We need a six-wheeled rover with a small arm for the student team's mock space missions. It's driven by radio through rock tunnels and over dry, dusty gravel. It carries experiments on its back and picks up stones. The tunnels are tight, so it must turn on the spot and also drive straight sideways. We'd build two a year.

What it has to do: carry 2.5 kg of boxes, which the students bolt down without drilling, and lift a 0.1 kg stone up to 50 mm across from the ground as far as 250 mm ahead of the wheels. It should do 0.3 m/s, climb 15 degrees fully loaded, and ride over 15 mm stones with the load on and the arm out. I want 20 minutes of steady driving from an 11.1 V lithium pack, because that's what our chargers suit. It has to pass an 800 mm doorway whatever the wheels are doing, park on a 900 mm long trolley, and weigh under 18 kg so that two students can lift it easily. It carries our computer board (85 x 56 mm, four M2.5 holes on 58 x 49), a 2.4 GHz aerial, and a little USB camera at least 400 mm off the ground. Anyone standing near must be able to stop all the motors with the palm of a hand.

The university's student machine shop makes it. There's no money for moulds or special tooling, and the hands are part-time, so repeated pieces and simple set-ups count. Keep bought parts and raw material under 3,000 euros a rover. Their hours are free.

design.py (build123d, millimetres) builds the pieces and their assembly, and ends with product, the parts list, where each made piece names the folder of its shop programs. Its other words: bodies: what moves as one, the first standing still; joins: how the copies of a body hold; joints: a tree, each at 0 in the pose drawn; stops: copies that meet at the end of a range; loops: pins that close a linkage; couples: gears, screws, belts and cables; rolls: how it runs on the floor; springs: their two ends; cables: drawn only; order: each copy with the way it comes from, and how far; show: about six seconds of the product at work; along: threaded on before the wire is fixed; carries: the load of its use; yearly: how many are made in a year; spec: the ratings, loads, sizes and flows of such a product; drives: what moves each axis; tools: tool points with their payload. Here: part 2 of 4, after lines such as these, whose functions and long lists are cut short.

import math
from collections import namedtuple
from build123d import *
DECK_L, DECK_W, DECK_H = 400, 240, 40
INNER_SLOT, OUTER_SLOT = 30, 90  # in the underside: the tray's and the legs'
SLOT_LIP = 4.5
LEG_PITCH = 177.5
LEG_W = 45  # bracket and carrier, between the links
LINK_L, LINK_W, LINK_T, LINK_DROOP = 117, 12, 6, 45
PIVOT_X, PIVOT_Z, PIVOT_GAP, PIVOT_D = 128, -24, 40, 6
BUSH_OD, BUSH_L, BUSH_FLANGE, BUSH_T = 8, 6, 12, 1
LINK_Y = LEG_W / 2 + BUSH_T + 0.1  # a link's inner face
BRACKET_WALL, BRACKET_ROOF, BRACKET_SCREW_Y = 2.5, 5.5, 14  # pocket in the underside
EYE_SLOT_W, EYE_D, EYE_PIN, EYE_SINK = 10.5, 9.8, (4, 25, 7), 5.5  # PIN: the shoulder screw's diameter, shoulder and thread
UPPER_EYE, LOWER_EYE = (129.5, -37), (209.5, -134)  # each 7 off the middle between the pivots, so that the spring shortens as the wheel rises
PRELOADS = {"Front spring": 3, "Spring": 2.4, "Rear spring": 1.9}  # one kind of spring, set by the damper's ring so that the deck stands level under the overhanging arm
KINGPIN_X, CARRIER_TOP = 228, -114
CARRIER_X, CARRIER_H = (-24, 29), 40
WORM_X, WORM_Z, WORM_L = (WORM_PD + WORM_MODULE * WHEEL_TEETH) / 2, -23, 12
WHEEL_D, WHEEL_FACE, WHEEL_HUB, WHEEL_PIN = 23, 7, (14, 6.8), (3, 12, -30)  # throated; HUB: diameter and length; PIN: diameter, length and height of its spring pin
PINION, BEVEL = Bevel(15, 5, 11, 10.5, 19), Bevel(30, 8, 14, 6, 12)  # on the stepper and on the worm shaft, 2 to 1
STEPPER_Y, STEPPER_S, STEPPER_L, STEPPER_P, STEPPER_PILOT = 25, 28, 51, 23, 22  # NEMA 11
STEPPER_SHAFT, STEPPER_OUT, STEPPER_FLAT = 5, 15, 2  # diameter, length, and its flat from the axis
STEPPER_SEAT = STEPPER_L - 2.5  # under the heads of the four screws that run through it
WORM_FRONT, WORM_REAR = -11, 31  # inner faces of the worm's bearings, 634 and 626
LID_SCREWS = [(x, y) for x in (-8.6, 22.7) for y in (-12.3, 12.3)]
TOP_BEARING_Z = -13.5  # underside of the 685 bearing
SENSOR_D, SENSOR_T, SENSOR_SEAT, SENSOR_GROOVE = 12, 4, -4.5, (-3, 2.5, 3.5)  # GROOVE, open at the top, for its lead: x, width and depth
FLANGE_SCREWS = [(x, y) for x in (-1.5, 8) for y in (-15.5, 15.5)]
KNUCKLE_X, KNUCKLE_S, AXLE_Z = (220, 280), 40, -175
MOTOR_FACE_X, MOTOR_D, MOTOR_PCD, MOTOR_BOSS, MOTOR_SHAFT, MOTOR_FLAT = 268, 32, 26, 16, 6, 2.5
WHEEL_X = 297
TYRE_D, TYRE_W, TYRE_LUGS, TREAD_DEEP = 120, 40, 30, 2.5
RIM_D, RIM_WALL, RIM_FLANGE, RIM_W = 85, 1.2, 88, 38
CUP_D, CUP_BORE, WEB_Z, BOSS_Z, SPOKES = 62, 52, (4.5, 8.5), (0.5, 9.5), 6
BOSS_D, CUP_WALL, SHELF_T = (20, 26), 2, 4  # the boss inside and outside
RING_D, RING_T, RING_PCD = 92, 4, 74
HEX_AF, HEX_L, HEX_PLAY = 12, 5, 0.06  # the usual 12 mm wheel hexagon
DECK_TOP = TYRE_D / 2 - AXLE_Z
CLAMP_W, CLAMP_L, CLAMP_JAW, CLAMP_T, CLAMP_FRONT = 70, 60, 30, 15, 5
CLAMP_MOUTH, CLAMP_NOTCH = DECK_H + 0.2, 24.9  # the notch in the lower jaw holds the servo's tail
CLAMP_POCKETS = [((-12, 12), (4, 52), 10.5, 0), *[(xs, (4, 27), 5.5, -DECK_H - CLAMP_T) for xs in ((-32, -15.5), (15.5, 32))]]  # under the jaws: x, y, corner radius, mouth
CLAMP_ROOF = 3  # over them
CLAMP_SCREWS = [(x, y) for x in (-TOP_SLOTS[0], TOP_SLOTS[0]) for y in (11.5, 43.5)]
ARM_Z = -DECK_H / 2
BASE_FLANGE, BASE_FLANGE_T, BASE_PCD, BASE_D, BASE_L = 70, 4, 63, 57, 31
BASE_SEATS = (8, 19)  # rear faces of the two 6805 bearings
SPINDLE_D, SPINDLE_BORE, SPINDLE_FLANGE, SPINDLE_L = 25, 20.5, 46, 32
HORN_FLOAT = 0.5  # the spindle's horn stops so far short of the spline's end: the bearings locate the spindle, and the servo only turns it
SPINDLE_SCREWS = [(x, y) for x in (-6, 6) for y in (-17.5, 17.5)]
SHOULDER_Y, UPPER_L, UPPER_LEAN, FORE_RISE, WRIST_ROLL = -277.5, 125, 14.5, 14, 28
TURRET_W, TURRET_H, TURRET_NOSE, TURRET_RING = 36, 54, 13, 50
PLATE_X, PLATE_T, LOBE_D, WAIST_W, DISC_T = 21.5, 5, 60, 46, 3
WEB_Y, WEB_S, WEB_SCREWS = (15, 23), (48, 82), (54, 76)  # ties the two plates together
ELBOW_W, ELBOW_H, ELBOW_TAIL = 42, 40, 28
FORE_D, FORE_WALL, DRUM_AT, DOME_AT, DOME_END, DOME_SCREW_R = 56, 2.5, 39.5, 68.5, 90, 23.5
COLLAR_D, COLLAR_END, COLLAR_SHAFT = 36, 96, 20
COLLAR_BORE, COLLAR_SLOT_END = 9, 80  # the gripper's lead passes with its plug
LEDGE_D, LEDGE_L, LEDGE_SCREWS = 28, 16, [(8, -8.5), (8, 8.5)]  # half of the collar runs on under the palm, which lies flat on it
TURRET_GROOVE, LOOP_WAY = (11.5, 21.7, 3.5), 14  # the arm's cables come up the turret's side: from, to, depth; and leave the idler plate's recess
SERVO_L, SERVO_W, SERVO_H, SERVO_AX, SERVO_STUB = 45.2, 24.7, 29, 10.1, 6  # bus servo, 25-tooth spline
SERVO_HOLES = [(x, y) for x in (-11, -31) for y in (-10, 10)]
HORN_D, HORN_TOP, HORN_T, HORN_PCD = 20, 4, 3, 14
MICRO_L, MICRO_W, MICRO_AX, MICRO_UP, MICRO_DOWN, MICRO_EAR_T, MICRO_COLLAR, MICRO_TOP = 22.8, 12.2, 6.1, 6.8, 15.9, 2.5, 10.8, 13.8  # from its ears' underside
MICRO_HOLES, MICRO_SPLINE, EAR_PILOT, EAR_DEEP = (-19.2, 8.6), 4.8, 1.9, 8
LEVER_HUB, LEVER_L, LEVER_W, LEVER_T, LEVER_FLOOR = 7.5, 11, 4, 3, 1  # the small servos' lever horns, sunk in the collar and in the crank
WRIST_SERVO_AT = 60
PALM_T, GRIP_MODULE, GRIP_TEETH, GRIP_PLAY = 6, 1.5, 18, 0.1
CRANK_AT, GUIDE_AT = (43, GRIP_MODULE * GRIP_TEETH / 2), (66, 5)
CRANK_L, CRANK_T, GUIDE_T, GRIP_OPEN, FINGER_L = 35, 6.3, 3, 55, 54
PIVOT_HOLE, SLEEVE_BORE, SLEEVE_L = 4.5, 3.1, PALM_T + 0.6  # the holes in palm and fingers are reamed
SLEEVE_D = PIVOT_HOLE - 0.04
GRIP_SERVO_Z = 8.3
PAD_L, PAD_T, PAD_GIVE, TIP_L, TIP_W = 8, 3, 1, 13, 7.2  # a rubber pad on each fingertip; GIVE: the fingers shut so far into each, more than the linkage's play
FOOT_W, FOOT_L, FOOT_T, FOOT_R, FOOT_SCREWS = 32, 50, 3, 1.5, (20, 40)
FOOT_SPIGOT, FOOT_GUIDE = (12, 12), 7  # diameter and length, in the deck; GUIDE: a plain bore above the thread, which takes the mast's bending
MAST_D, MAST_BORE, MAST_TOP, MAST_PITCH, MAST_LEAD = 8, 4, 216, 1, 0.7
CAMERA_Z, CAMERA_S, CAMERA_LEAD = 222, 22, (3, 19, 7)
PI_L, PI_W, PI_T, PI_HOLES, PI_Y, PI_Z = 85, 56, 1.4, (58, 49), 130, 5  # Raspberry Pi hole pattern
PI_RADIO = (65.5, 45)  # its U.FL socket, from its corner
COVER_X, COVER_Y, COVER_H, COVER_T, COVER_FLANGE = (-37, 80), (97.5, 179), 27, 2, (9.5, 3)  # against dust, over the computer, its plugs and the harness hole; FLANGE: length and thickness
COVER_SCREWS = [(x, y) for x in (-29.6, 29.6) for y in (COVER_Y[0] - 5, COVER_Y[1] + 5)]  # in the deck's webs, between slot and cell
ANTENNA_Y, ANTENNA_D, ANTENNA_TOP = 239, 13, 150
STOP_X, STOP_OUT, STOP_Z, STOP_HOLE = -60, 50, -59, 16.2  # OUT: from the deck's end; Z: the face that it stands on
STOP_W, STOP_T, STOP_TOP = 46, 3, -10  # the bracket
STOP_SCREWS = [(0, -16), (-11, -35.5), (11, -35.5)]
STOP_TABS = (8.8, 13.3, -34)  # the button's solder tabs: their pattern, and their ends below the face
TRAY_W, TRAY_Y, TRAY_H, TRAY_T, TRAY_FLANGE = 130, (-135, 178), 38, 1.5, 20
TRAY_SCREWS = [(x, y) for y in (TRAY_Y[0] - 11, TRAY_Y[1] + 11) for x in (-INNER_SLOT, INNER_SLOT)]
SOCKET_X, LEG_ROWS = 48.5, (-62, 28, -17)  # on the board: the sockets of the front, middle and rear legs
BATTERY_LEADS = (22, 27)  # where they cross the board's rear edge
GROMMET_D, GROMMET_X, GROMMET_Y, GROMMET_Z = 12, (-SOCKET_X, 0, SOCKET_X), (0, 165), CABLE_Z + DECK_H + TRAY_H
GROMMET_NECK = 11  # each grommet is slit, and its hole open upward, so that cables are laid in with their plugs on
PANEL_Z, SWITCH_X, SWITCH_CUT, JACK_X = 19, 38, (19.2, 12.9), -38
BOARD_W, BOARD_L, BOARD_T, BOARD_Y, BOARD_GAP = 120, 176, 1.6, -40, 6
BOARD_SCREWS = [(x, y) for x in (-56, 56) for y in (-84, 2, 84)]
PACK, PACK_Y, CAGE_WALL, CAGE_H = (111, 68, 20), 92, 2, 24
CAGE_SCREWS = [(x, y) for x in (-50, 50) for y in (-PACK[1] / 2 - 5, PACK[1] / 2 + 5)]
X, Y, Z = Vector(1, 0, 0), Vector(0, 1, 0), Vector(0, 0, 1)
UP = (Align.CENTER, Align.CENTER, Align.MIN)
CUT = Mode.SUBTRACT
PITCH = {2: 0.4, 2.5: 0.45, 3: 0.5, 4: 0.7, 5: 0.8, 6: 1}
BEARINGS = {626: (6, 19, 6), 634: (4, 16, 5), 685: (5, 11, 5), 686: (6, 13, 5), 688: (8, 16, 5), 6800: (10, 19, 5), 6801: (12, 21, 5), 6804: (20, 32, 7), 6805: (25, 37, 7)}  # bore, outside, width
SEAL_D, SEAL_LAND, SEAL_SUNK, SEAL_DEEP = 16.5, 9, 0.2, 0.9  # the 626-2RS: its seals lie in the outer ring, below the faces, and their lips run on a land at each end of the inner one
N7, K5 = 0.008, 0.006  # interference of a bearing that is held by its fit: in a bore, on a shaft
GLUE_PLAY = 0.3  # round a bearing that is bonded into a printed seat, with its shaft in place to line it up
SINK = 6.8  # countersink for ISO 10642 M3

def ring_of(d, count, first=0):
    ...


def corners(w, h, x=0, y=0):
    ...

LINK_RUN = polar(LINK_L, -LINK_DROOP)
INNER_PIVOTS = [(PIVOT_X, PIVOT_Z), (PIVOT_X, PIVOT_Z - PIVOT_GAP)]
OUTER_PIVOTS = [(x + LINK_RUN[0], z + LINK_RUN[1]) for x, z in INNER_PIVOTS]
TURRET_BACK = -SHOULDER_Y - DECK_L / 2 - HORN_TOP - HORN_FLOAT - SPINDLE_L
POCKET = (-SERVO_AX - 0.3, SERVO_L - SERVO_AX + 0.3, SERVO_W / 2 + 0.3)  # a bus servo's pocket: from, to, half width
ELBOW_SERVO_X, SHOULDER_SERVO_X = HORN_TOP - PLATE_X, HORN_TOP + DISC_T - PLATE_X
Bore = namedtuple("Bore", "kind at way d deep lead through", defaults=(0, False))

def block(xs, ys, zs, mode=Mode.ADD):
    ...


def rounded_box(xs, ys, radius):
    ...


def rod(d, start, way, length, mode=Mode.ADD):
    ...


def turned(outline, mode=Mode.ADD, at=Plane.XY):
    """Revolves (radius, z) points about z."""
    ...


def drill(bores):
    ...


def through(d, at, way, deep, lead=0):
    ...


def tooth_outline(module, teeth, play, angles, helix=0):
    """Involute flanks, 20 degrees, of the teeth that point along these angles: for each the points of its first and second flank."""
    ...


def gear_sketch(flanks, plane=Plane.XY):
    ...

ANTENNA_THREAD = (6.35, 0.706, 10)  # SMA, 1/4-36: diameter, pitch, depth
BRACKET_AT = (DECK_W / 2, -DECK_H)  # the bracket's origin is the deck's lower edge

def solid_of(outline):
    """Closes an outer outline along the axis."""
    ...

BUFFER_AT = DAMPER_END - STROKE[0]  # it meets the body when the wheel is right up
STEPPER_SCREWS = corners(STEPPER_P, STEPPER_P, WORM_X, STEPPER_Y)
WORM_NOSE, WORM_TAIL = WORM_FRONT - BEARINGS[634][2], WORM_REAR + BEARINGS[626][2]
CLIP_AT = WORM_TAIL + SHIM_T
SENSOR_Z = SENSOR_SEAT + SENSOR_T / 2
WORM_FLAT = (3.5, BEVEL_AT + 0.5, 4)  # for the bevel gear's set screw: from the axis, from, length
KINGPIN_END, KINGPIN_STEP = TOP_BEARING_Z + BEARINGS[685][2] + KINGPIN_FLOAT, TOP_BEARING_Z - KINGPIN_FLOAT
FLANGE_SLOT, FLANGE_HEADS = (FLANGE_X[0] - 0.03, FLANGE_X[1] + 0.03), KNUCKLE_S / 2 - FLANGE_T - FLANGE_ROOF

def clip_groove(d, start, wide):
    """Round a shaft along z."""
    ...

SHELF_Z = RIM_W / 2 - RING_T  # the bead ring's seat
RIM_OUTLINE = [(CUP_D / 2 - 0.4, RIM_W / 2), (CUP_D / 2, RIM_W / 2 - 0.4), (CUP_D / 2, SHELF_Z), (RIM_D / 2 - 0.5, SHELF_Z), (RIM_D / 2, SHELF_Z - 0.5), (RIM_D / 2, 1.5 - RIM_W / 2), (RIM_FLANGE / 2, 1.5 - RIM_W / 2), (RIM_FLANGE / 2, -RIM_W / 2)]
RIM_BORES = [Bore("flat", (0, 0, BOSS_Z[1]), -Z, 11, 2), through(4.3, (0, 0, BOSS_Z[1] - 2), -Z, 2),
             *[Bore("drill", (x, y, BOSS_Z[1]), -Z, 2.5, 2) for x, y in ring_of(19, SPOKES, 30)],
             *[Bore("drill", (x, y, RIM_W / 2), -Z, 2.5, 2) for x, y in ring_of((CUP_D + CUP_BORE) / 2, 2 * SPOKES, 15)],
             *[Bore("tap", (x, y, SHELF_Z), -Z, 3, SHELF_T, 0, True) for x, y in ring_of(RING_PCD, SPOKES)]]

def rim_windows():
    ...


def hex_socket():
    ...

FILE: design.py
def make_rim(bores=RIM_BORES):
    inside, cup, (inner_boss, outer_boss) = RIM_D / 2 - RIM_WALL, CUP_BORE / 2, (d / 2 for d in BOSS_D)
    with BuildPart() as rim:
        turned(solid_of(RIM_OUTLINE))
        turned([(0, RIM_W / 2), (cup, RIM_W / 2), (cup, WEB_Z[1]), (outer_boss, WEB_Z[1]), (outer_boss, BOSS_Z[1]), (0, BOSS_Z[1])], CUT)
        turned([(0, -RIM_W / 2), (inside, -RIM_W / 2), (inside, SHELF_Z - SHELF_T), (cup + CUP_WALL, SHELF_Z - SHELF_T), (cup + CUP_WALL, WEB_Z[0]),
                (inner_boss, WEB_Z[0]), (inner_boss, BOSS_Z[0]), (0, BOSS_Z[0])], CUT)
        with BuildSketch(Plane.XY.offset(WEB_Z[0])):
            add(rim_windows())
        extrude(amount=WEB_Z[1] - WEB_Z[0], mode=CUT)
        with BuildSketch(Plane.XY.offset(BOSS_Z[0])):
            add(hex_socket())
        extrude(amount=HEX_L, mode=CUT)
        drill(bores)
    return rim.part


RING_BORES = [through(3.4, (x, y, RING_T), -Z, RING_T, (SINK - 3.4) / 2) for x, y in ring_of(RING_PCD, SPOKES)]


def make_bead_ring(bores=RING_BORES):
    with BuildPart() as ring:
        with BuildSketch():
            Circle(RING_D / 2)
            Circle(CUP_D / 2 + 0.15, mode=CUT)
        extrude(amount=RING_T)
        drill(bores)
    return ring.part


def tyre_room():
    return [(RIM_D / 2, -14), (RIM_D / 2, 11.5), (50, 15), (53, 15), (55.5, 11.5), (55.5, -11.5), (53, -15.5), (50, -15.5)]


def make_tyre():
    r, half, bead = TYRE_D / 2, TYRE_W / 2, RIM_D / 2
    with BuildPart() as tyre:
        with BuildSketch(Plane.XZ):
            with BuildLine():
                Polyline((r - 7, half), (r - 9, half), (r - 9.5, half - 0.6), (RING_D / 2 + 1.5, half - 1), (RING_D / 2 + 0.2, half - 2.5), (RING_D / 2 + 0.2, SHELF_Z), (bead, SHELF_Z), (bead, 1.5 - RIM_W / 2),
                         (RIM_FLANGE / 2 + 0.2, 1.5 - RIM_W / 2), (RIM_FLANGE / 2 + 0.2, 1.5 - half), (r - 9.5, 0.6 - half), (r - 9, -half), (r - 7, -half))
                RadiusArc((r - 7, -half), (r, 7 - half), -7)
                Line((r, 7 - half), (r, half - 7))
                RadiusArc((r, half - 7), (r - 7, half), -7)
            make_face()
        revolve(axis=Axis.Z)
        turned(tyre_room(), CUT)
        with BuildPart(mode=Mode.PRIVATE) as grooves:  # one chevron of the tread, its halves half a pitch apart
            for side, turn in ((1, 0), (-1, 180 / TYRE_LUGS)):
                with BuildSketch(Plane.YZ.offset(r - TREAD_DEEP).rotated((0, 0, turn))):
                    Polygon(*[(y, side * z) for y, z in ((-6, 0.5), (-2, 0.5), (5.5, 11), (6.5, half + 1), (2, half + 1), (1, 11))][::side], align=None)
                extrude(amount=TREAD_DEEP + 1)
        with PolarLocations(0, TYRE_LUGS):
            add(grooves.part, mode=CUT)
    return tyre.part


def make_tyre_foam():
    with BuildPart() as foam:
        turned(tyre_room())
    return foam.part


# ---- Arm. The bracket's origin is the middle of the deck's front top edge.
BASE_SCREWS = ring_of(BASE_PCD, 8, 22.5)
CLAMP_BORES = [*[b for x, y in CLAMP_SCREWS for b in (Bore("flat", (x, y, CLAMP_T), -Z, 11, 6.5), through(6.6, (x, y, CLAMP_T - 6.5), -Z, CLAMP_T - 6.5))],
               *[Bore("tap", (x, -CLAMP_FRONT, ARM_Z + z), Y, 3, CLAMP_FRONT, 0, True) if -DECK_H < ARM_Z + z < 0 else Bore("tap", (x, -CLAMP_FRONT, ARM_Z + z), Y, 3, CLAMP_FRONT + 1.5) for x, z in BASE_SCREWS],
               Bore("flat", (0, -CLAMP_FRONT, ARM_Z), Y, HORN_D + 1.5, CLAMP_FRONT, 0, True),
               *[b for z, x in SERVO_HOLES[:2] for b in (Bore("flat", (x, -CLAMP_FRONT, ARM_Z + z), Y, 4.2, 2.2), through(2.3, (x, 2.2 - CLAMP_FRONT, ARM_Z + z), Y, CLAMP_FRONT - 2.2))]]


def make_arm_bracket(bores=CLAMP_BORES):
    sides, low = (-CLAMP_W / 2, CLAMP_W / 2), -DECK_H - CLAMP_T
    with BuildPart() as bracket:
        block(sides, (-CLAMP_FRONT, CLAMP_L - CLAMP_FRONT), (0, CLAMP_T))
        block(sides, (-CLAMP_FRONT, 0), (low, 0))
        block(sides, (0, CLAMP_JAW), (low, -CLAMP_MOUTH))
        block((-CLAMP_NOTCH / 2, CLAMP_NOTCH / 2), (0, CLAMP_JAW), (low, -DECK_H), CUT)
        for *shape, mouth in CLAMP_POCKETS:
            with BuildSketch(Plane.XY.offset(mouth)):
                add(rounded_box(*shape))
            extrude(amount=CLAMP_T - CLAMP_ROOF, mode=CUT)
        drill(bores)
    return bracket.part


def make_arm_base():
    """Along z from the bracket's face."""
    (rear, front), seat = BASE_SEATS, (BEARINGS[6805][1] + GLUE_PLAY) / 2
    with BuildPart() as base:
        turned([(22.5, 0), (BASE_FLANGE / 2, 0), (BASE_FLANGE / 2, BASE_FLANGE_T), (BASE_D / 2, BASE_FLANGE_T), (BASE_D / 2, BASE_L - 0.6), (BASE_D / 2 - 0.6, BASE_L),
                (SPINDLE_FLANGE / 2 + 0.7, BASE_L), (SPINDLE_FLANGE / 2 + 0.7, front + 7), (seat + 0.5, front + 7), (seat, front + 6.5), (seat, front), (17, front), (17, rear + 7), (seat, rear + 7), (seat, rear), (22.5, rear - 4)])
        with Locations(*BASE_SCREWS):
            Cylinder(1.7, BASE_FLANGE_T, align=UP, mode=CUT)
    return base.part


SPINDLE_SHIFT = CLAMP_FRONT - HORN_TOP - HORN_FLOAT  # its origin is on the horn's face, so far behind the base's
SPINDLE_SEAT, SPINDLE_GROOVE = BASE_SEATS[1] + 7 + SPINDLE_SHIFT, (23.9, BASE_SEATS[0] + SPINDLE_SHIFT - 1.3, 1.3)  # DIN 471, 25 x 1.2
SPINDLE_FLOOR, SPINDLE_R = 3, (SPINDLE_D + K5) / 2
SPINDLE_OUTLINE = [(HORN_D / 2, 0), (HORN_D / 2, SPINDLE_SHIFT + 0.5), (SPINDLE_R - 0.5, SPINDLE_SHIFT + 0.5), (SPINDLE_R, SPINDLE_SHIFT + 1), (SPINDLE_R, SPINDLE_SEAT), (14.2, SPINDLE_SEAT), (14.2, SPINDLE_SEAT + 1), (SPINDLE_FLANGE / 2, SPINDLE_SEAT + 1), (SPINDLE_FLANGE / 2, SPINDLE_L)]
SPINDLE_BORES = [Bore("flat", (0, 0, SPINDLE_L), -Z, SPINDLE_BORE, SPINDLE_L - SPINDLE_FLOOR),
                 *[through(3.3, (x, y, 0), Z, SPINDLE_FLOOR) for x, y in ring_of(HORN_PCD, 4, 45)],
                 *[through(3.4, (x, y, SPINDLE_SEAT + 1), Z, SPINDLE_L - SPINDLE_SEAT - 1, (SINK - 3.4) / 2) for x, y in SPINDLE_SCREWS]]


def make_spindle():
    with BuildPart() as spindle:
        turned(solid_of(SPINDLE_OUTLINE))
        clip_groove(*SPINDLE_GROOVE)
        drill(SPINDLE_BORES)
    return spindle.part


def servo_seat(face, outer, along, across):
    """Pocket, horn hole and screw holes for a bus servo whose output looks along -x; its long end lies along the first vector."""
    seat = Plane((face, 0, 0), x_dir=along, z_dir=X)
    with BuildSketch(seat) as pocket:
        with Locations(((POCKET[0] + POCKET[1]) / 2, 0)):
            Rectangle(POCKET[1] - POCKET[0], 2 * POCKET[2])
    extrude(pocket.sketch, 2 * PLATE_X, mode=CUT)
    rod(HORN_D + 1.2, (face, 0, 0), -X, face - outer, CUT)
    for a, b in SERVO_HOLES:
        spot = X * outer - along * a + across * b
        rod(2.4, spot, X, face - outer, CUT)
        rod(4.4, spot, X, 2, CUT)


def make_turret():
    """Origin on the shoulder's axis."""
    half = TURRET_W / 2
    with BuildPart() as turret:
        with BuildSketch(Plane.XZ.offset(TURRET_NOSE)):
            RectangleRounded(TURRET_W, TURRET_H, 9)
        extrude(amount=-TURRET_NOSE - POCKET[1])
        fillet(turret.edges().group_by(Axis.Y)[0], 3)
        rod(TURRET_RING, (0, POCKET[1], 0), Y, TURRET_BACK - POCKET[1])
        servo_seat(SHOULDER_SERVO_X, -half, Y, Z)
        block((half - TURRET_GROOVE[2], half), TURRET_GROOVE[:2], (-TURRET_H / 2, 0), CUT)
        for x, z in SPINDLE_SCREWS:
            rod(4, (x, TURRET_BACK, z), -Y, 7, CUT)
    return turret.part


def plate_sketch(x):
    with BuildSketch(Plane.YZ.offset(x)) as plate:
        with Locations((0, 0), (0, UPPER_L)):
            Circle(LOBE_D / 2)
        with Locations((0, UPPER_L / 2)):
            Rectangle(WAIST_W, UPPER_L)
    return plate.sketch


def make_drive_plate():
    """Origin on the shoulder's axis, z toward the elbow."""
    outer = -PLATE_X - PLATE_T
    with BuildPart() as plate:
        extrude(plate_sketch(outer), PLATE_T, dir=X)
        chamfer(plate.edges().group_by(Axis.X)[0], 0.5)
        rod(LOBE_D - 1, (-PLATE_X, 0, 0), X, DISC_T)
        for at in (0, UPPER_L):  # screws into the horns
            rod(7, (outer, 0, at), X, PLATE_T + DISC_T, CUT)
            for y, z in ring_of(HORN_PCD, 4, 45):
                rod(3.4, (outer, y, at + z), X, PLATE_T + DISC_T, CUT)
        for y, z in ring_of(HORN_PCD, 4, 45):
            rod(6.2, (outer, y, z), X, 1, CUT)
        for z in WEB_SCREWS:
            rod(3.4, (outer, sum(WEB_Y) / 2, z), X, PLATE_T, CUT)
    return plate.part


IDLER_SEATS = [(SHOULDER_SERVO_X + SERVO_H + 0.5, 0), (ELBOW_SERVO_X + SERVO_H + 0.5, UPPER_L)]  # inner faces of the 686 bearings


def make_idler_plate():
    with BuildPart() as plate:
        extrude(plate_sketch(PLATE_X), PLATE_T, dir=X)
        chamfer(plate.edges().group_by(Axis.X)[-1], 0.5)
        rod(LOBE_D - 1, (PLATE_X, 0, 0), -X, DISC_T)
        rod(LOBE_D - 7, (PLATE_X, 0, 0), -X, DISC_T, CUT)  # room for the cables' loop, and their way out
        block((PLATE_X - DISC_T, PLATE_X), (-LOOP_WAY / 2, LOOP_WAY / 2), (0, LOBE_D / 2), CUT)
        block((-PLATE_X, PLATE_X), (WEB_Y[0], WEB_Y[1] - 0.1), WEB_S)
        for x, z in IDLER_SEATS:
            rod(18, (x, 0, z), X, PLATE_X - x)
            drill([Bore("flat", (x, 0, z), X, BEARINGS[686][1] + GLUE_PLAY, 5, 0.4), Bore("flat", (x + 5, 0, z), X, 10, 1)])
        for z in WEB_SCREWS:
            rod(4, (-PLATE_X, sum(WEB_Y) / 2, z), X, 7, CUT)
    return plate.part


def make_forearm():
    """Origin on the elbow's axis, z toward the wrist."""
    half, inside = ELBOW_W / 2, FORE_D / 2 - FORE_WALL
    with BuildPart() as arm:
        block((-half, half), (-ELBOW_H / 2, ELBOW_H / 2), (-ELBOW_TAIL, DRUM_AT))
        turned([(0, DRUM_AT), (FORE_D / 2, DRUM_AT), (FORE_D / 2, DOME_AT - 0.3), (FORE_D / 2 - 0.3, DOME_AT), (inside, DOME_AT), (inside, DRUM_AT + 3), (0, DRUM_AT + 3)])
        for y in (-DOME_SCREW_R, DOME_SCREW_R):
            rod(7.6, (0, y, DRUM_AT), Z, DOME_AT - DRUM_AT)
            block((-3.8, 3.8), (y, math.copysign(inside, y)), (DRUM_AT, DOME_AT))
            rod(3.4, (0, y, DRUM_AT), Z, DOME_AT - DRUM_AT, CUT)
        for x in MICRO_HOLES:  # posts under the wrist servo's ears
            out = math.copysign(1, x)
            block((x - 2.2 * out, x + 3.2 * out), (-4, 4), (DRUM_AT, WRIST_SERVO_AT))
            rod(EAR_PILOT, (x, 0, WRIST_SERVO_AT), -Z, EAR_DEEP, CUT)
        servo_seat(ELBOW_SERVO_X, -half, Z, Y)
        block((ELBOW_SERVO_X + SERVO_H + 1, 19), (1, 11), (POCKET[1], DRUM_AT + 3), CUT)  # cable ways, wide enough for a plug
        block((half - 5, half), (-ELBOW_H / 2, 0), (0, 22), CUT)
    return arm.part


def make_dome():
    r, inside = FORE_D / 2, FORE_D / 2 - FORE_WALL
    seat, bore = DOME_END - 7, (BEARINGS[6804][1] + GLUE_PLAY) / 2
    with BuildPart() as dome:
        with BuildSketch(Plane.XZ):
            with BuildLine():
                face = (math.sqrt(r**2 - (DOME_END - DOME_AT) ** 2), DOME_END)
                RadiusArc((r, DOME_AT), face, -r)
                Polyline(face, (bore + 0.3, DOME_END), (bore, DOME_END - 0.3), (bore, seat), (14.6, seat), (14.6, seat - 1.5), (inside, DOME_AT + 1.5), (inside, DOME_AT), (r, DOME_AT))
            make_face()
        revolve(axis=Axis.Z)
        for y in (-DOME_SCREW_R, DOME_SCREW_R):
            rod(7.6, (0, math.copysign(DOME_SCREW_R - 0.8, y), DOME_AT), Z, 8)
            rod(4, (0, y, DOME_AT), Z, 6.8, CUT)
    return dome.part


COLLAR_REAR, COLLAR_R, COLLAR_SLOT = WRIST_SERVO_AT + MICRO_COLLAR + 0.5, (COLLAR_SHAFT + K5) / 2, LEVER_W + 0.1
COLLAR_GROOVE = (19, DOME_END - BEARINGS[6804][2] - 1.3, 1.3)  # DIN 471, 20 x 1.2: the bearing holds the hand, and the servo only turns it
COLLAR_OUTLINE = [(COLLAR_R - 0.5, COLLAR_REAR), (COLLAR_R - 0.03, COLLAR_REAR + 0.5), (COLLAR_R - 0.03, COLLAR_GROOVE[1] - 1), (COLLAR_R, COLLAR_GROOVE[1] - 0.5), (COLLAR_R, DOME_END), (11.7, DOME_END),
                  (11.7, DOME_END + 0.5), (COLLAR_D / 2, DOME_END + 0.5), (COLLAR_D / 2, COLLAR_END - 1), (COLLAR_D / 2 - 1, COLLAR_END), (LEDGE_D / 2, COLLAR_END), (LEDGE_D / 2, COLLAR_END + LEDGE_L)]
COLLAR_BORES = [through(COLLAR_BORE, (0, 0, COLLAR_REAR), Z, COLLAR_END + LEDGE_L - COLLAR_REAR),
                *[Bore("tap", (-PALM_T / 2, y, COLLAR_END + out), -X, 3, 9.5, 0, True) for out, y in LEDGE_SCREWS]]


def make_collar():
    with BuildPart() as collar:
        turned(solid_of(COLLAR_OUTLINE))
        clip_groove(*COLLAR_GROOVE)
        block((-PALM_T / 2, LEDGE_D), (-LEDGE_D, LEDGE_D), (COLLAR_END, COLLAR_END + LEDGE_L), CUT)
        drill(COLLAR_BORES)
        block((-COLLAR_SHAFT, COLLAR_SHAFT), (-COLLAR_SLOT / 2, COLLAR_SLOT / 2), (COLLAR_REAR, COLLAR_SLOT_END), CUT)  # the horn's lever drives one side, the lead leaves by the other
    return collar.part


PALM_PIVOTS = [CRANK_AT, GUIDE_AT, (GUIDE_AT[0], -GUIDE_AT[1])]


def make_palm():
    (cx, cy), (gx, gy), half = CRANK_AT, GUIDE_AT, PALM_T / 2
    with BuildPart() as palm:
        with BuildSketch(Plane.XY.offset(-half)) as plate:
            Polygon((0, -14), (12, -14), (19, -cy - 9.5), (cx + 11, -cy - 9.5), (gx - 5, -gy - 5), (gx + 4.6, -gy - 4.6), (gx + 4.6, gy + 4.6), (gx - 5, gy + 5), (cx + 6, cy + 6), (cx - 8, cy + 6), (12, 14), (0, 14), align=None)
            fillet([v for v in plate.vertices() if v.X > 0], 4)
            with Locations(*PALM_PIVOTS):
                Circle(PIVOT_HOLE / 2, mode=CUT)
            with Locations(*LEDGE_SCREWS):
                Circle(1.7, mode=CUT)
            SlotOverall(14, 5, mode=CUT)  # the lead comes up here
        extrude(amount=PALM_T)
        seat = GRIP_SERVO_Z - MICRO_EAR_T  # the servo's ears lie on this pad
        block((cx + MICRO_HOLES[0] - 3, cx + MICRO_HOLES[1] + 3), (-cy - 5, -cy + 5), (0, seat))
        block((cx + MICRO_AX - MICRO_L - 0.25, cx + MICRO_AX + 0.25), (-cy - MICRO_W / 2 - 0.25, -cy + MICRO_W / 2 + 0.25), (-half, seat), CUT)
        for x in MICRO_HOLES:
            rod(EAR_PILOT, (cx + x, -cy, seat), -Z, EAR_DEEP, CUT)
    return palm.part


def crank(angles):
    """A gear sector with a lever along x; a part of the piece that is being built."""
    root = GRIP_MODULE * (GRIP_TEETH / 2 - 1.25)
    extrude(gear_sketch(tooth_outline(GRIP_MODULE, GRIP_TEETH, GRIP_PLAY, angles)), CRANK_T, dir=Z)
    with BuildSketch() as lever:
        Circle(root + 0.02)
        SlotCenterPoint((CRANK_L / 2, 0), (CRANK_L, 0), 8)
        with Locations((CRANK_L, 0)):
            Circle(1.65, mode=CUT)
    extrude(lever.sketch, CRANK_T)


SPLINE_END = CRANK_T - (MICRO_TOP - GRIP_SERVO_Z - SLEEVE_L / 2)  # above the crank's outer face
LEVER_AT, LEVER_SCREW_AT = SPLINE_END - LEVER_FLOOR, SPLINE_END - 2.8


def lever_sketch(z, play=0.0):
    with BuildSketch(Plane.XY.offset(z)) as lever:
        Circle(LEVER_HUB / 2 + play)
        SlotCenterPoint((LEVER_L / 2, 0), (LEVER_L, 0), LEVER_W + 2 * play)
    return lever.sketch


def make_lever_horn():
    """Origin on the end of the servo's spline."""
    with BuildPart() as horn:
        extrude(lever_sketch(LEVER_FLOOR - LEVER_T), LEVER_T)
        rod(MICRO_SPLINE, (0, 0, 0), -Z, LEVER_T, CUT)
        rod(2.2, (0, 0, 0), Z, LEVER_FLOOR, CUT)
    return horn.part


def make_drive_crank():
    with BuildPart() as drive:
        crank(range(70, 171, 360 // GRIP_TEETH))
        extrude(lever_sketch(LEVER_AT, 0.1), CRANK_T, mode=CUT)
        rod(2.4, (0, 0, 0), Z, CRANK_T, CUT)
        rod(4.4, (0, 0, 0), Z, LEVER_SCREW_AT, CUT)
    return drive.part


def make_idler_crank():
    with BuildPart() as idler:
        crank(range(-180, -59, 360 // GRIP_TEETH))
        rod(3.3, (0, 0, 0), Z, CRANK_T, CUT)
    return idler.part


FINGER_PIVOT = (GUIDE_AT[0] - CRANK_AT[0], GUIDE_AT[1] - CRANK_AT[1])
PAD_AT = (FINGER_L - TIP_L / 2, PAD_T - PAD_GIVE - CRANK_AT[1])


def make_finger():
    """Origin on its crank's pin; the pad faces -y."""
    px, py = FINGER_PIVOT
    with BuildPart() as finger:
        with BuildSketch(Plane.XY.offset(-PALM_T / 2)):
            SlotCenterPoint((px / 2, py / 2), (px, py), 9)
            SlotCenterPoint(((px + FINGER_L - 6) / 2, py), (FINGER_L - 6, py), 6)
            with Locations((PAD_AT[0], PAD_AT[1] + TIP_W / 2)):
                RectangleRounded(TIP_L, TIP_W, (TIP_L - PAD_L) / 2)
            with Locations((0, 0), FINGER_PIVOT):
                Circle(PIVOT_HOLE / 2, mode=CUT)
        extrude(amount=PALM_T)
    return finger.part


def make_finger_pad():
    with BuildPart() as pad:
        with BuildSketch():
            RectangleRounded(PAD_L, PALM_T, 0.5)
        extrude(amount=PAD_T)
    return pad.part


def make_finger_link():
    with BuildPart() as link:
        with BuildSketch():
            with Locations((CRANK_L / 2, 0)):
                Rectangle(CRANK_L, 4)
            with Locations((0, 0), (CRANK_L, 0)):
                Circle(3.6)
                Circle(1.6, mode=CUT)
        extrude(amount=GUIDE_T)
    return link.part


def make_pivot_sleeve():
    with BuildPart() as sleeve:
        Cylinder(SLEEVE_D / 2, SLEEVE_L)
        Cylinder(SLEEVE_BORE / 2, SLEEVE_L, mode=CUT)
    return sleeve.part


def make_servo_case():
    """Origin where the output leaves the case, along +z."""
    with BuildPart() as case:
        block((SERVO_AX - SERVO_L, SERVO_AX), (-SERVO_W / 2, SERVO_W / 2), (-SERVO_H, 0))
        fillet(case.edges().filter_by(Axis.Z), 2)
        turned(solid_of([(4, -SERVO_H), (4, -SERVO_H - 0.5), (SERVO_STUB / 2, -SERVO_H - 0.5), (SERVO_STUB / 2, -SERVO_H - 5.2), (SERVO_STUB / 2 - 0.3, -SERVO_H - 5.5)]))  # idler stub
        rod(6, (0, 0, 0), -Z, 3, CUT)
        for x, y in SERVO_HOLES:
            rod(2, (x, y, 0), -Z, 5.5, CUT)
        for y in (-5.5, 5.5):
            block((-22, -17), (y - 4.5, y + 4.5), (-SERVO_H, 4 - SERVO_H), CUT)  # keyed bus sockets
    return case.part


def make_servo_output():
    with BuildPart() as output:
        rod(5.9, (0, 0, -2.95), Z, 5.95)
        rod(3, (0, 0, 3), -Z, 5.5, CUT)
    return output.part


def make_servo_horn():
    with BuildPart() as horn:
        turned([(2.95, 0.4), (4.5, 0.4), (4.5, HORN_TOP - HORN_T), (HORN_D / 2, HORN_TOP - HORN_T), (HORN_D / 2, HORN_TOP), (1.6, HORN_TOP), (1.6, 3), (2.95, 3)])
        with PolarLocations(HORN_PCD / 2, 4, 45):
            Cylinder(1.5, HORN_TOP, align=UP, mode=CUT)
    return horn.part


def make_micro_servo_case():
    """Origin in the plane of its ears' underside, the output along +z; the long end at -x."""
    with BuildPart() as case:
        block((MICRO_AX - MICRO_L, MICRO_AX), (-MICRO_W / 2, MICRO_W / 2), (-MICRO_DOWN, MICRO_UP))
        block((MICRO_HOLES[0] - 2.25, MICRO_HOLES[1] + 2.25), (-MICRO_W / 2, MICRO_W / 2), (0, MICRO_EAR_T))
        rod(11.6, (0, 0, MICRO_UP), Z, MICRO_COLLAR - MICRO_UP)
        rod(MICRO_SPLINE + 0.1, (0, 0, MICRO_COLLAR), -Z, 2, CUT)
        for x in MICRO_HOLES:
            rod(2.3, (x, 0, 0), Z, MICRO_EAR_T, CUT)
    return case.part


def make_micro_servo_output():
    with BuildPart() as output:
        rod(MICRO_SPLINE, (0, 0, MICRO_COLLAR - 1.95), Z, MICRO_TOP - MICRO_COLLAR + 1.95)
        rod(2, (0, 0, MICRO_TOP), -Z, 4.2, CUT)
    return output.part


# ---- Mast, camera, computer and antenna
MAST_FOOT_BORES = [through(3.4, (x, y, 0), Z, FOOT_T) for x, y in corners(*FOOT_SCREWS)]


def make_mast_foot(bores=MAST_FOOT_BORES):
    with BuildPart() as foot:
        with BuildSketch():
            RectangleRounded(FOOT_W, FOOT_L, FOOT_R)
        extrude(amount=FOOT_T)
        rod(FOOT_SPIGOT[0], (0, 0, 0), -Z, FOOT_SPIGOT[1])
        if bores:
            drill(bores)
            rod(MAST_D, (0, 0, FOOT_T), -Z, FOOT_T + FOOT_SPIGOT[1], CUT)  # M8 x 1 below the guide
    return foot.part


MAST_THREADS = [(-FOOT_SPIGOT[1], FOOT_T - FOOT_GUIDE + 1), (MAST_TOP, MAST_TOP - 7)]  # M8 x 1, from its ends


def make_mast():
    low, r = MAST_THREADS[0][0], MAST_D / 2
    with BuildPart() as mast:
        turned([(MAST_BORE / 2, low), (r - MAST_LEAD, low), (r, low + MAST_LEAD), (r, MAST_TOP - MAST_LEAD), (r - MAST_LEAD, MAST_TOP), (MAST_BORE / 2, MAST_TOP)])
    return mast.part


def make_camera():
    half = CAMERA_S / 2
    with BuildPart() as camera:
        block((-half, half), (-5.5, 5.5), (-half, half))
        fillet(camera.edges().filter_by(Axis.Y), 2.5)
        turned([(0, 0), (7.5, 0), (7.5, 8), (6.5, 8), (6.5, 10), (7, 10), (7, 14), (4.5, 14), (4, 13), (0, 13)], at=Plane.XZ)  # M12 lens
        rod(3.5, (CAMERA_LEAD[0], 5, CAMERA_LEAD[2]), Y, 9)
        rod(5.5, CAMERA_LEAD, -Y, 6)  # its lead's plug
        rod(10.6, (0, 0, -half - 2), Z, 3)
        rod(MAST_D, (0, 0, MAST_TOP - CAMERA_Z), -Z, half, CUT)
    return camera.part


PI_EDGE = (-PI_HOLES[0] / 2 - 3.5, -PI_W / 2)  # the computer's origin is the middle of its holes


def pi_block(x, y, w, d, h):
    block((PI_EDGE[0] + x - w / 2, PI_EDGE[0] + x + w / 2), (PI_EDGE[1] + y - d / 2, PI_EDGE[1] + y + d / 2), (PI_T, PI_T + h))


def make_computer():
    with BuildPart() as board:
        with BuildSketch():
            with Locations((PI_EDGE[0] + PI_L / 2, 0)):
                RectangleRounded(PI_L, PI_W, 3)
            with GridLocations(*PI_HOLES, 2, 2):
                Circle(1.38, mode=CUT)
        extrude(amount=PI_T)
    return board.part


def make_computer_ports():
    mouth = PI_EDGE[0] + PI_L + 2
    with BuildPart() as ports:
        pi_block(76.4, 10.25, 21.2, 16, 13.5)  # network
        block((mouth - 14, mouth), (PI_EDGE[1] + 4.3, PI_EDGE[1] + 16.2), (PI_T + 3, PI_T + 11), CUT)
        for y in (29, 47):  # USB
            pi_block(78.4, y, 17.2, 13.5, 15.6)
            for z in (2, 10):
                block((mouth - 9, mouth), (PI_EDGE[1] + y - 6, PI_EDGE[1] + y + 6), (PI_T + z, PI_T + z + 4.6), CUT)
        pi_block(32, 4.5, 15, 11.5, 6.2)  # HDMI
        pi_block(10.6, 2, 7.6, 5.6, 2.8)  # power
        pi_block(27, 31, 14, 14, 2)  # processor's lid
        pi_block(*PI_RADIO, 3, 3, 1.3)
    return ports.part


def make_computer_header():
    with BuildPart() as header:
        pi_block(32.5, 52.5, 50.8, 5, 8.4)  # 40 pins
        pi_block(4, 28, 4, 22, 5.5)  # display
        pi_block(45, 11.5, 4, 22, 5.5)  # camera
        pi_block(53.5, 6, 7, 13, 6)  # sound
        pi_block(58, 35, 9, 9, 1)
        pi_block(13, 42, 11, 10, 1.5)
    return header.part


def make_computer_cover():
    """Origin in the middle of the deck's top face."""
    (left, right), (front, rear), t, (out, thick) = COVER_X, COVER_Y, COVER_T, COVER_FLANGE
    with BuildPart() as cover:
        block(COVER_X, COVER_Y, (0, COVER_H))
        chamfer(cover.edges().group_by(Axis.Z)[-1], 1)
        block(COVER_X, (front - out, rear + out), (0, thick))
        block((left + t, right - t), (front + t, rear - t), (0, COVER_H - t), CUT)
        for x, y in COVER_SCREWS:
            rod(3.4, (x, y, 0), Z, thick, CUT)
    return cover.part


def make_antenna_socket():
    d = ANTENNA_THREAD[0]
    with BuildPart() as socket:
        rod(d, (0, 0, -8), Z, 17)
        with BuildSketch():
            RegularPolygon(4, 6, major_radius=False)
        extrude(amount=2)
    return socket.part


def make_antenna():
    """Origin on its stub's axis; the stub lies along -y."""
    r, top, stub = ANTENNA_D / 2, ANTENNA_TOP - ARM_Z, ANTENNA_Y - DECK_L / 2 - 2
    with BuildPart() as antenna:
        turned(solid_of([(r - 2, -8), (r, -6), (r, 93), (r - 0.5, 93.5), (r, 94), (r, 103), (4, 125), (3.4, 126), (3.2, top - 2), (1.8, top)]))
        rod(ANTENNA_D - 1, (0, 0, 0), -Y, stub)
        rod(ANTENNA_THREAD[0], (0, -stub, 0), Y, 8, CUT)
    return antenna.part


# ---- Tray and what it covers. Origin: under the floor, below the deck's middle
TRAY_R = TRAY_T  # inner radius of its bends
TRAY_FLAT = (TRAY_W / 2 - TRAY_T - TRAY_R, TRAY_Y[0] + TRAY_T + TRAY_R, TRAY_Y[1] - TRAY_T - TRAY_R)  # where the floor's bends begin
TRAY_RELIEF, TRAY_SIDE_H, TRAY_EAR_H = 1.5, TRAY_H - 0.5, TRAY_H - 5
FLOOR_VENTS = [(x, BOARD_Y + y) for x in range(-40, 41, 16) for y in (-50, 0, 50)]
VENT = (30, 4)
JACK_HOLE = 8.2


def make_tray():
    t, (front, rear), (flat, first, last) = TRAY_T, TRAY_Y, TRAY_FLAT
    with BuildPart() as tray:
        with BuildSketch(Plane.XZ.offset(-first - TRAY_RELIEF)) as sides:
            for inset, radius, mode in ((0, TRAY_R + t, Mode.ADD), (t, TRAY_R, CUT)):
                with Locations((0, TRAY_H)):
                    RectangleRounded(TRAY_W - 2 * inset, 2 * (TRAY_H - inset), radius, mode=mode)
            with Locations((0, TRAY_H + TRAY_SIDE_H)):
                Rectangle(2 * TRAY_W, 2 * TRAY_H, mode=CUT)
        extrude(amount=first - last + 2 * TRAY_RELIEF)
        with BuildSketch(Plane.YZ) as ends:
            low = [(front - TRAY_FLANGE, TRAY_H - t), (front, TRAY_H - t), (front, 0), (rear, 0), (rear, TRAY_H - t), (rear + TRAY_FLANGE, TRAY_H - t)]
            high = [(front - TRAY_FLANGE, TRAY_H), (front + t, TRAY_H), (front + t, t), (rear - t, t), (rear - t, TRAY_H), (rear + TRAY_FLANGE, TRAY_H)]
            Polygon(*low, *high[::-1], align=None)
            for points, radius in (([low[1], low[4], high[2], high[3]], TRAY_R), ([low[2], low[3], high[1], high[4]], TRAY_R + t)):
                fillet([v for v in ends.vertices() if any(math.dist((v.X, v.Y), p) < 0.01 for p in points)], radius)
        extrude(amount=flat - TRAY_RELIEF, both=True)
        with BuildSketch():
            with Locations(*FLOOR_VENTS):
                SlotOverall(*VENT, rotation=90)
        extrude(amount=t, mode=CUT)
        for x, y in TRAY_SCREWS:
            rod(6.6, (x, y, TRAY_H), -Z, t, CUT)
        for y in GROMMET_Y:
            rod(GROMMET_D, (-TRAY_W, y, GROMMET_Z), X, 2 * TRAY_W, CUT)
            block((-TRAY_W, TRAY_W), (y - GROMMET_NECK / 2, y + GROMMET_NECK / 2), (GROMMET_Z, TRAY_H), CUT)
        for x in GROMMET_X:
            rod(GROMMET_D, (x, front, GROMMET_Z), Y, t, CUT)
            block((x - GROMMET_NECK / 2, x + GROMMET_NECK / 2), (front - TRAY_FLANGE, first), (GROMMET_Z, TRAY_H), CUT)
        rod(GROMMET_D, (0, rear, GROMMET_Z), -Y, t, CUT)  # for the stop button's leads
        block((-GROMMET_NECK / 2, GROMMET_NECK / 2), (last, rear + TRAY_FLANGE), (GROMMET_Z, TRAY_H), CUT)
        for side in (-1, 1):  # the front flange ends at the outer grommets
            block((side * SOCKET_X, side * flat), (front - TRAY_FLANGE, first), (TRAY_EAR_H, TRAY_H), CUT)
        rod(JACK_HOLE, (JACK_X, rear, PANEL_Z), -Y, t, CUT)
        with Locations((SWITCH_X, rear, PANEL_Z)):
            Box(SWITCH_CUT[0], 2 * t, SWITCH_CUT[1], mode=CUT)
    return tray.part


def make_drive_board():
    with BuildPart() as board:
        with BuildSketch():
            Rectangle(BOARD_W, BOARD_L)
            with Locations(*BOARD_SCREWS):
                Circle(1.6, mode=CUT)
        extrude(amount=BOARD_T)
    return board.part


def make_battery():
    with BuildPart() as pack:
        Box(*PACK, align=UP)
        fillet(pack.edges().filter_by(Axis.X), 4)
    return pack.part


def make_battery_cage():
    w, d, h = PACK
    with BuildPart() as cage:
        Box(w + 0.6 + 2 * CAGE_WALL, d + 0.6 + 2 * CAGE_WALL, CAGE_H, align=UP)
        with Locations(*CAGE_SCREWS):
            Cylinder(4.5, CAGE_H, align=UP)
            Cylinder(1.7, CAGE_H, align=UP, mode=CUT)
        Box(w + 0.6, d + 0.6, h, align=UP, mode=CUT)
        with Locations((-w / 4 + 2, 0), (w / 4 - 2, 0)):
            Box(w / 2 - 16, d - 20, CAGE_H, align=UP, mode=CUT)
        block((BATTERY_LEADS[0] - 5, BATTERY_LEADS[1] + 5), (-d, 0), (0, h), CUT)  # the leads pass here
    return cage.part


def make_grommet():
    with BuildPart() as grommet:
        r = GROMMET_D / 2
        turned([(4.4, 2), (7.4, 2), (8, 1.4), (8, 0), (r, 0), (r, -TRAY_T), (7.2, -TRAY_T), (7.2, -TRAY_T - 0.5), (r - 0.2, -TRAY_T - 2), (4.4, -TRAY_T - 2), (4, -TRAY_T - 1.6), (4, 1.6)])
        block((0, GROMMET_D), (-0.1, 0.1), (-GROMMET_D, GROMMET_D), CUT)
    return grommet.part


def make_stop_bracket():
    """Origin on the button's axis, in the face that it stands on."""
    t, high = STOP_T, STOP_TOP - STOP_Z
    with BuildPart() as bracket:
        with BuildSketch(Plane.YZ) as side:
            Polygon((-STOP_OUT, high), (-STOP_OUT, -t), (0, -t), (0, 0), (t - STOP_OUT, 0), (t - STOP_OUT, high), align=None)
            for corner, radius in (((-STOP_OUT, -t), 2 * t), ((t - STOP_OUT, 0), t)):
                fillet(side.vertices().sort_by_distance(corner)[0], radius)
        extrude(amount=STOP_W / 2, both=True)
        rod(STOP_W, (0, 0, 0), -Z, t)
        rod(STOP_HOLE, (0, 0, 0), -Z, t, CUT)
        for x, z in STOP_SCREWS:
            rod(4.5, (x, -STOP_OUT, z - STOP_Z), Y, t, CUT)
    return bracket.part


def make_stop_body():
    with BuildPart() as body:
        turned([(0, -9.5), (8, -9.5), (8, 0), (10, 0), (10, 4), (9, 5), (6.7, 5), (6.7, 0), (0, 0)])
    return body.part


def make_stop_head():
    with BuildPart() as head:
        rod(30, (0, 0, 13), Z, 14)
        fillet(head.edges().group_by(Axis.Z)[-1], 7)
        rod(13.3, (0, 0, 4), Z, 10)
    return head.part


def make_stop_nut():
    with BuildPart() as nut:
        with Locations((0, 0, -4)):
            Cylinder(10, 4)
            with PolarLocations(10, 12):
                Cylinder(1, 4, mode=CUT)
            Cylinder(8, 4, mode=CUT)
    return nut.part


def make_stop_contacts():
    with BuildPart() as contacts:
        block((-10, 10), (-10, 10), (-9.5, -15.5))
        block((-8.6, 8.6), (-8.9, 8.9), (-15.5, -28))
        for x, y in corners(*STOP_TABS[:2]):
            block((x - 1.4, x + 1.4), (y - 0.25, y + 0.25), (-28, STOP_TABS[2]))
    return contacts.part


def make_main_switch():
    with BuildPart() as switch:
        block((-10.5, 10.5), (-7.5, 7.5), (0, 2))
        block((-9.5, 9.5), (-6.35, 6.35), (-11, 0))
        for x in (-3.5, 3.5):
            block((x - 0.4, x + 0.4), (-2.4, 2.4), (-17.1, -11))
        with BuildSketch(Plane.XZ):
            Polygon((-8.3, 2), (8.3, 2), (8.3, 5.1), (-8.3, 3), align=None)
        extrude(amount=5, both=True)
    return switch.part


def make_charge_socket():
    with BuildPart() as socket:
        turned([(0, -13), (3.25, -13), (3.25, -8), (4, -8), (4, 0), (5, 0), (5, 2), (2.85, 2), (2.85, -7), (1, -7), (1, 1), (0, 1)])
    return socket.part


# ---- Standard parts
def key_socket(across, top, deep):
    with BuildSketch(Plane.XY.offset(top)) as socket:
        RegularPolygon(across / 2, 6, major_radius=False)
    extrude(socket.sketch, -deep, mode=CUT)


def shank(d, length):
    return [(d / 2, 0.12 * d - length), (0.38 * d, -length)]


def make_cap_screw(d, length):
    head, key = {2: (3.8, 1.5), 2.5: (4.5, 2), 3: (5.5, 2.5), 4: (7, 3), 6: (10, 5)}[d]
    with BuildPart() as screw:
        turned(solid_of([(0.45 * head, d), (head / 2, 0.9 * d), (head / 2, 0), (d / 2, 0), *shank(d, length)]))
        key_socket(key, d, 0.55 * d)
    return screw.part

def make_button_screw(d, length):
    head, tall, key = {2.5: (4.7, 1.4, 1.5), 3: (5.7, 1.65, 2), 4: (7.6, 2.2, 2.5), 6: (10.5, 3.3, 4)}[d]
    with BuildPart() as screw:
        turned(solid_of([(0.25 * head, tall), (0.45 * head, 0.45 * tall), (head / 2, 0.15 * tall), (head / 2, 0), (d / 2, 0), *shank(d, length)]))
        key_socket(key, tall, 0.6 * tall)
    return screw.part


def make_flanged_screw(length):
    """ISO 7380-2, M3."""
    with BuildPart() as screw:
        turned(solid_of([(1.3, 1.65), (2.3, 1.1), (2.6, 0.7), (3.45, 0.6), (3.45, 0), (1.5, 0), *shank(3, length)]))
        key_socket(2, 1.65, 1)
    return screw.part


def make_spring_pin():
    d, long, _ = WHEEL_PIN
    with BuildPart() as pin:
        Cylinder(d / 2, long)
        chamfer(pin.edges().filter_by(GeomType.CIRCLE), 0.3)
        Cylinder(d / 2 - 0.6, long, mode=CUT)
        block((0, d), (-0.18, 0.18), (-long, long), CUT)
    return pin.part


def make_shoulder_screw():
    d, long, threaded = EYE_PIN
    r = d / 2 - 0.01
    with BuildPart() as screw:
        turned(solid_of([(3.2, 3), (3.5, 2.7), (3.5, 0), (r, 0), (r, 0.1 - long), (r - 0.1, -long), (1.1, -long), (1.1, -long - 1.5), (1.5, -long - 1.5), *shank(3, long + threaded)]))
        key_socket(2, 3, 1.5)
    return screw.part


def make_sunk_screw(length):
    with BuildPart() as screw:
        turned(solid_of([(3.36, 0), (1.5, -1.86), *shank(3, length)]))
        key_socket(2, 0, 1.3)
    return screw.part


def make_set_screw(d, length):
    with BuildPart() as screw:
        turned(solid_of([(d / 2, 0), *shank(d, length)]))
        key_socket(d / 2, 0, 0.4 * length)
    return screw.part


def make_tapping_screw():
    with BuildPart() as screw:
        turned(solid_of([(1.4, 1.83), (2.1, 1.06), (2.1, 0), (1.1, 0), (1.1, -7.74), (0.2, -9.5)]))
        block((-1.1, 1.1), (-0.25, 0.25), (0.85, 1.83), CUT)
        block((-0.25, 0.25), (-1.1, 1.1), (0.85, 1.83), CUT)
    return screw.part


def make_nut(d, across, tall):
    with BuildPart() as nut:
        with BuildSketch():
            RegularPolygon(across / 2, 6, major_radius=False)
            Circle(d / 2, mode=CUT)
        extrude(amount=tall)
    return nut.part


def make_lock_nut():
    with BuildPart() as nut:
        add(make_nut(3, 5.5, 2.4))
        turned([(1.5, 2.4), (2.6, 2.4), (2.2, 4), (1.5, 4)])
    return nut.part


def make_ring(bore, outside, low, high):
    """A washer, an insert or a ring of a ball bearing."""
    with BuildPart() as ring:
        turned([(bore / 2, low), (outside / 2, low), (outside / 2, high), (bore / 2, high)])
    return ring.part


def make_inner_ring(size):
    bore, outside, wide = BEARINGS[size]
    return make_ring(bore, bore + 0.32 * (outside - bore), 0, wide)


def make_outer_ring(size):
    bore, outside, wide = BEARINGS[size]
    return make_ring(bore + 0.32 * (outside - bore) + 0.1, outside, 0, wide)


def make_sealed_inner_ring(size):
    with BuildPart() as ring:
        add(make_inner_ring(size))
        for low in (0, BEARINGS[size][2] - SEAL_DEEP):
            add(make_ring(SEAL_LAND, SEAL_D, low, low + SEAL_DEEP), mode=CUT)
    return ring.part


def make_sealed_outer_ring(size):
    wide, seal = BEARINGS[size][2], SEAL_DEEP - SEAL_SUNK - 0.05
    with BuildPart() as ring:
        add(make_outer_ring(size))
        for face, low in ((0, SEAL_SUNK), (wide - SEAL_SUNK, wide - SEAL_SUNK - seal)):
            add(make_ring(SEAL_LAND, SEAL_D, face, face + SEAL_SUNK), mode=CUT)
            add(make_ring(SEAL_LAND + 0.1, SEAL_D, low, low + seal))
    return ring.part


def make_bush():
    with BuildPart() as bush:
        turned([(PIVOT_D / 2, BUSH_T - BUSH_L), (BUSH_OD / 2 - 0.3, BUSH_T - BUSH_L), (BUSH_OD / 2, BUSH_T - BUSH_L + 0.5), (BUSH_OD / 2, 0), (BUSH_FLANGE / 2, 0), (BUSH_FLANGE / 2, BUSH_T), (PIVOT_D / 2 + 0.3, BUSH_T), (PIVOT_D / 2, BUSH_T - 0.3)])
    return bush.part


def make_slot_nut():
    with BuildPart() as nut:
        with BuildSketch(Plane.YZ.offset(-8)):
            Polygon((-6.75, 0), (-6.75, -4), (-4.35, -6.4), (4.35, -6.4), (6.75, -4), (6.75, 0), (3.9, 0), (3.9, 1.2), (-3.9, 1.2), (-3.9, 0), align=None)
        extrude(amount=22)
        rod(3, (11.65, 0, -6), -Z, 1.7)  # sprung ball
        Cylinder(3, 20, mode=CUT)
    return nut.part


def make_bore_circlip(bore, outside, thick, lug_r, hole):
    with BuildPart() as clip:
        with BuildSketch():
            Circle(outside / 2)
            Circle(bore / 2, mode=CUT)
            with Locations((-4, -lug_r), (4, -lug_r)):
                Circle(hole)
                Circle(hole / 2, mode=CUT)
            Rectangle(4.2, outside, align=(Align.CENTER, Align.MAX), mode=CUT)
        extrude(amount=thick)
    return clip.part


def make_shaft_circlip(groove, thick, lug, back, hole, wide, gap):
    """DIN 471. lug, back: its height at the lugs and opposite them; wide: a lug's width."""
    inner, across = groove / 2, gap / 2 + wide / 2
    with BuildPart() as clip:
        with BuildSketch() as flat:
            with Locations((0, 0.2 * back)):
                Circle(inner + 0.8 * back)
            with Locations((-across, -0.6 * inner), (across, -0.6 * inner)):
                Rectangle(wide, inner + lug, align=(Align.CENTER, Align.MAX))
            Circle(inner + lug, mode=Mode.INTERSECT)
            Circle(inner, mode=CUT)
            Rectangle(gap, inner + 2 * lug, align=(Align.CENTER, Align.MAX), mode=CUT)
            fillet(flat.vertices(), 0.15 * back)
            down = math.sqrt((inner + lug - hole) ** 2 - across**2)
            with Locations((-across, -down), (across, -down)):
                Circle(hole / 2, mode=CUT)
        extrude(amount=thick)
    return clip.part


def make_hex_standoff(d, long):
    across, pitch = d + 2.5, PITCH[d]
    with BuildPart() as standoff:
        Cylinder(0.59 * across, long, align=UP)
        chamfer(standoff.edges().filter_by(GeomType.CIRCLE), 0.08 * across)
        with BuildSketch():
            RegularPolygon(across / 2, 6, major_radius=False, rotation=30)
        extrude(amount=long, mode=Mode.INTERSECT)
        rod(d, (0, 0, long), -Z, long - 1.5, CUT)
        rod(d - 1.3 * pitch, (0, 0, 0), -Z, 1.5 * pitch)
        rod(d, (0, 0, -1.5 * pitch), -Z, 6 - 1.5 * pitch)
        chamfer(standoff.edges().group_by(Axis.Z)[0], 0.6 * pitch)
    return standoff.part


# ---- Where the copies stand: for each piece a list of (body, place)
def at(point, z, x=None):
    return Plane(point, x_dir=x, z_dir=z).location


def xz(point, y=0):
    return Vector(point[0], y, point[1])


def along(start, end, y=0):
    """A frame at start with its z toward end, and its y along the deck."""
    way = (xz(end) - xz(start)).normalized()
    return at(xz(start, y), way, Y.cross(way))


def ball_bearing(name, inner, outer, place):
    return {f"{name} inner ring": [(inner, place)], f"{name} outer ring": [(outer, place)]}


DECK = Pos(0, 0, DECK_TOP)
LEGS = [DECK * Pos(0, y, 0) * Rot(0, 0, turn) for turn in (0, 180) for y in (-LEG_PITCH, 0, LEG_PITCH)]
LEG_SPRINGS = [*PRELOADS, *reversed(PRELOADS)]
LEG_NAMES = [f"{row} {side}" for side in ("left", "right") for row in ("front", "middle", "rear")]
BRACKET, CARRIER, KNUCKLE, DAMPER = Pos(xz(BRACKET_AT)), Pos(KINGPIN_X, 0, CARRIER_TOP), Pos(KINGPIN_X, 0, AXLE_Z), along(UPPER_EYE, LOWER_EYE)
STEPPER, WORM = CARRIER * at((WORM_X, STEPPER_Y, 0), -Z, X), CARRIER * at((WORM_X, 0, WORM_Z), Y, -X)
APEX = CARRIER * Pos(WORM_X, STEPPER_Y, WORM_Z)
BEVELS = [("Bevel gear", "worm", APEX * at((0, 0, 0), -Y, -X), BEVEL, WORM_FLAT[0]), ("Bevel pinion", "rotor", APEX * Rot(0, 0, 90 / PINION.teeth), PINION, STEPPER_FLAT)]
MOTOR, WHEEL = at((MOTOR_FACE_X, 0, AXLE_Z), X, Y), at((WHEEL_X, 0, AXLE_Z), X, Z)
PIVOTS = [(body, holder, p) for holder, pair in (("frame", INNER_PIVOTS), ("carrier", OUTER_PIVOTS)) for body, p in zip(("upper links", "lower links"), pair)]

LEG = {
    "Leg bracket": [("frame", BRACKET)],
    "Leg slot nut": [("frame", at((OUTER_SLOT, s * BRACKET_SCREW_Y, SLOT_LIP - DECK_H), -Z, -s * Y)) for s in (-1, 1)],
    "Leg screw": [("frame", at((OUTER_SLOT, s * BRACKET_SCREW_Y, -DECK_H - BRACKET_ROOF), -Z)) for s in (-1, 1)],
    "Bush": [(holder, at(xz(p, s * LEG_W / 2), s * Y)) for _, holder, p in PIVOTS for s in (-1, 1)],
    "Pivot shaft": [(body, at(xz(p), Y)) for body, _, p in PIVOTS],
    "Link": [(body, at(xz(p, s * (LINK_Y + LINK_T)), -s * Y, xz(LINK_RUN))) for body, _, p in PIVOTS[:2] for s in (-1, 1)],
    "Link screw": [(body, at(xz(p, s * (LINK_Y + LINK_T)), s * Y)) for body, _, p in PIVOTS for s in (-1, 1)],
    "Damper body": [("damper", DAMPER)], "Damper rod": [("damper rod", DAMPER)], "Damper foot": [("damper rod", DAMPER)],
    "Bump rubber": [("damper rod", DAMPER * Pos(0, 0, BUFFER_AT))],
    "Eye screw": [(body, at(xz(eye, EYE_SINK - LEG_W / 2), -Y)) for body, eye in (("frame", UPPER_EYE), ("carrier", LOWER_EYE))],
    "Carrier": [("carrier", CARRIER)], "Gear lid": [("carrier", CARRIER)],
    "Lid screw": [("carrier", CARRIER * at((x, y, 2.7 - CARRIER_H), -Z)) for x, y in LID_SCREWS],
    "Stepper body": [("carrier", STEPPER)], "Stepper cap": [("carrier", STEPPER)], "Stepper plug": [("carrier", STEPPER)], "Stepper shaft": [("rotor", STEPPER * Rot(0, 0, -90 / PINION.teeth))],
    "Stepper screw": [("carrier", CARRIER * Pos(x, y, STEPPER_SEAT)) for x, y in STEPPER_SCREWS],
    **{name: [(body, place)] for name, body, place, *_ in BEVELS},
    "Bevel set screw": [(body, place * at((flat + 3, 0, gear.back - 2.5), X)) for _, body, place, gear, flat in BEVELS],
    "Worm shaft": [("worm", WORM)],
    **ball_bearing("Worm nose bearing", "worm", "carrier", WORM * Pos(0, 0, WORM_NOSE)),
    **ball_bearing("Worm tail bearing", "worm", "carrier", WORM * Pos(0, 0, WORM_REAR)),
    "Worm shim": [("carrier", WORM * Pos(0, 0, WORM_TAIL))], "Bore circlip": [("carrier", WORM * Pos(0, 0, CLIP_AT))],
    "Worm wheel": [("knuckle", CARRIER)], "Kingpin": [("knuckle", CARRIER)], "Wheel pin": [("knuckle", CARRIER * at((0, 0, WHEEL_PIN[2]), Y, X))],
    **ball_bearing("Lower kingpin bearing", "knuckle", "carrier", CARRIER * Pos(0, 0, -CARRIER_H)),
    **ball_bearing("Upper kingpin bearing", "knuckle", "carrier", CARRIER * Pos(0, 0, TOP_BEARING_Z)),
    "Magnet screw": [("knuckle", CARRIER * Pos(0, 0, KINGPIN_END))], "Angle sensor": [("carrier", CARRIER * Pos(0, 0, SENSOR_Z))],
    "Sensor set screw": [("carrier", CARRIER * at((-SENSOR_D / 2 - 6, 0, SENSOR_Z), -X))],
    "Flange screw": [("knuckle", KNUCKLE * at((x, y, FLANGE_HEADS), -Z)) for x, y in FLANGE_SCREWS],
    "Knuckle": [("knuckle", KNUCKLE)], "Gearmotor": [("knuckle", MOTOR)], "Gearmotor shaft": [("wheel", MOTOR * Rot(0, 0, 90))],
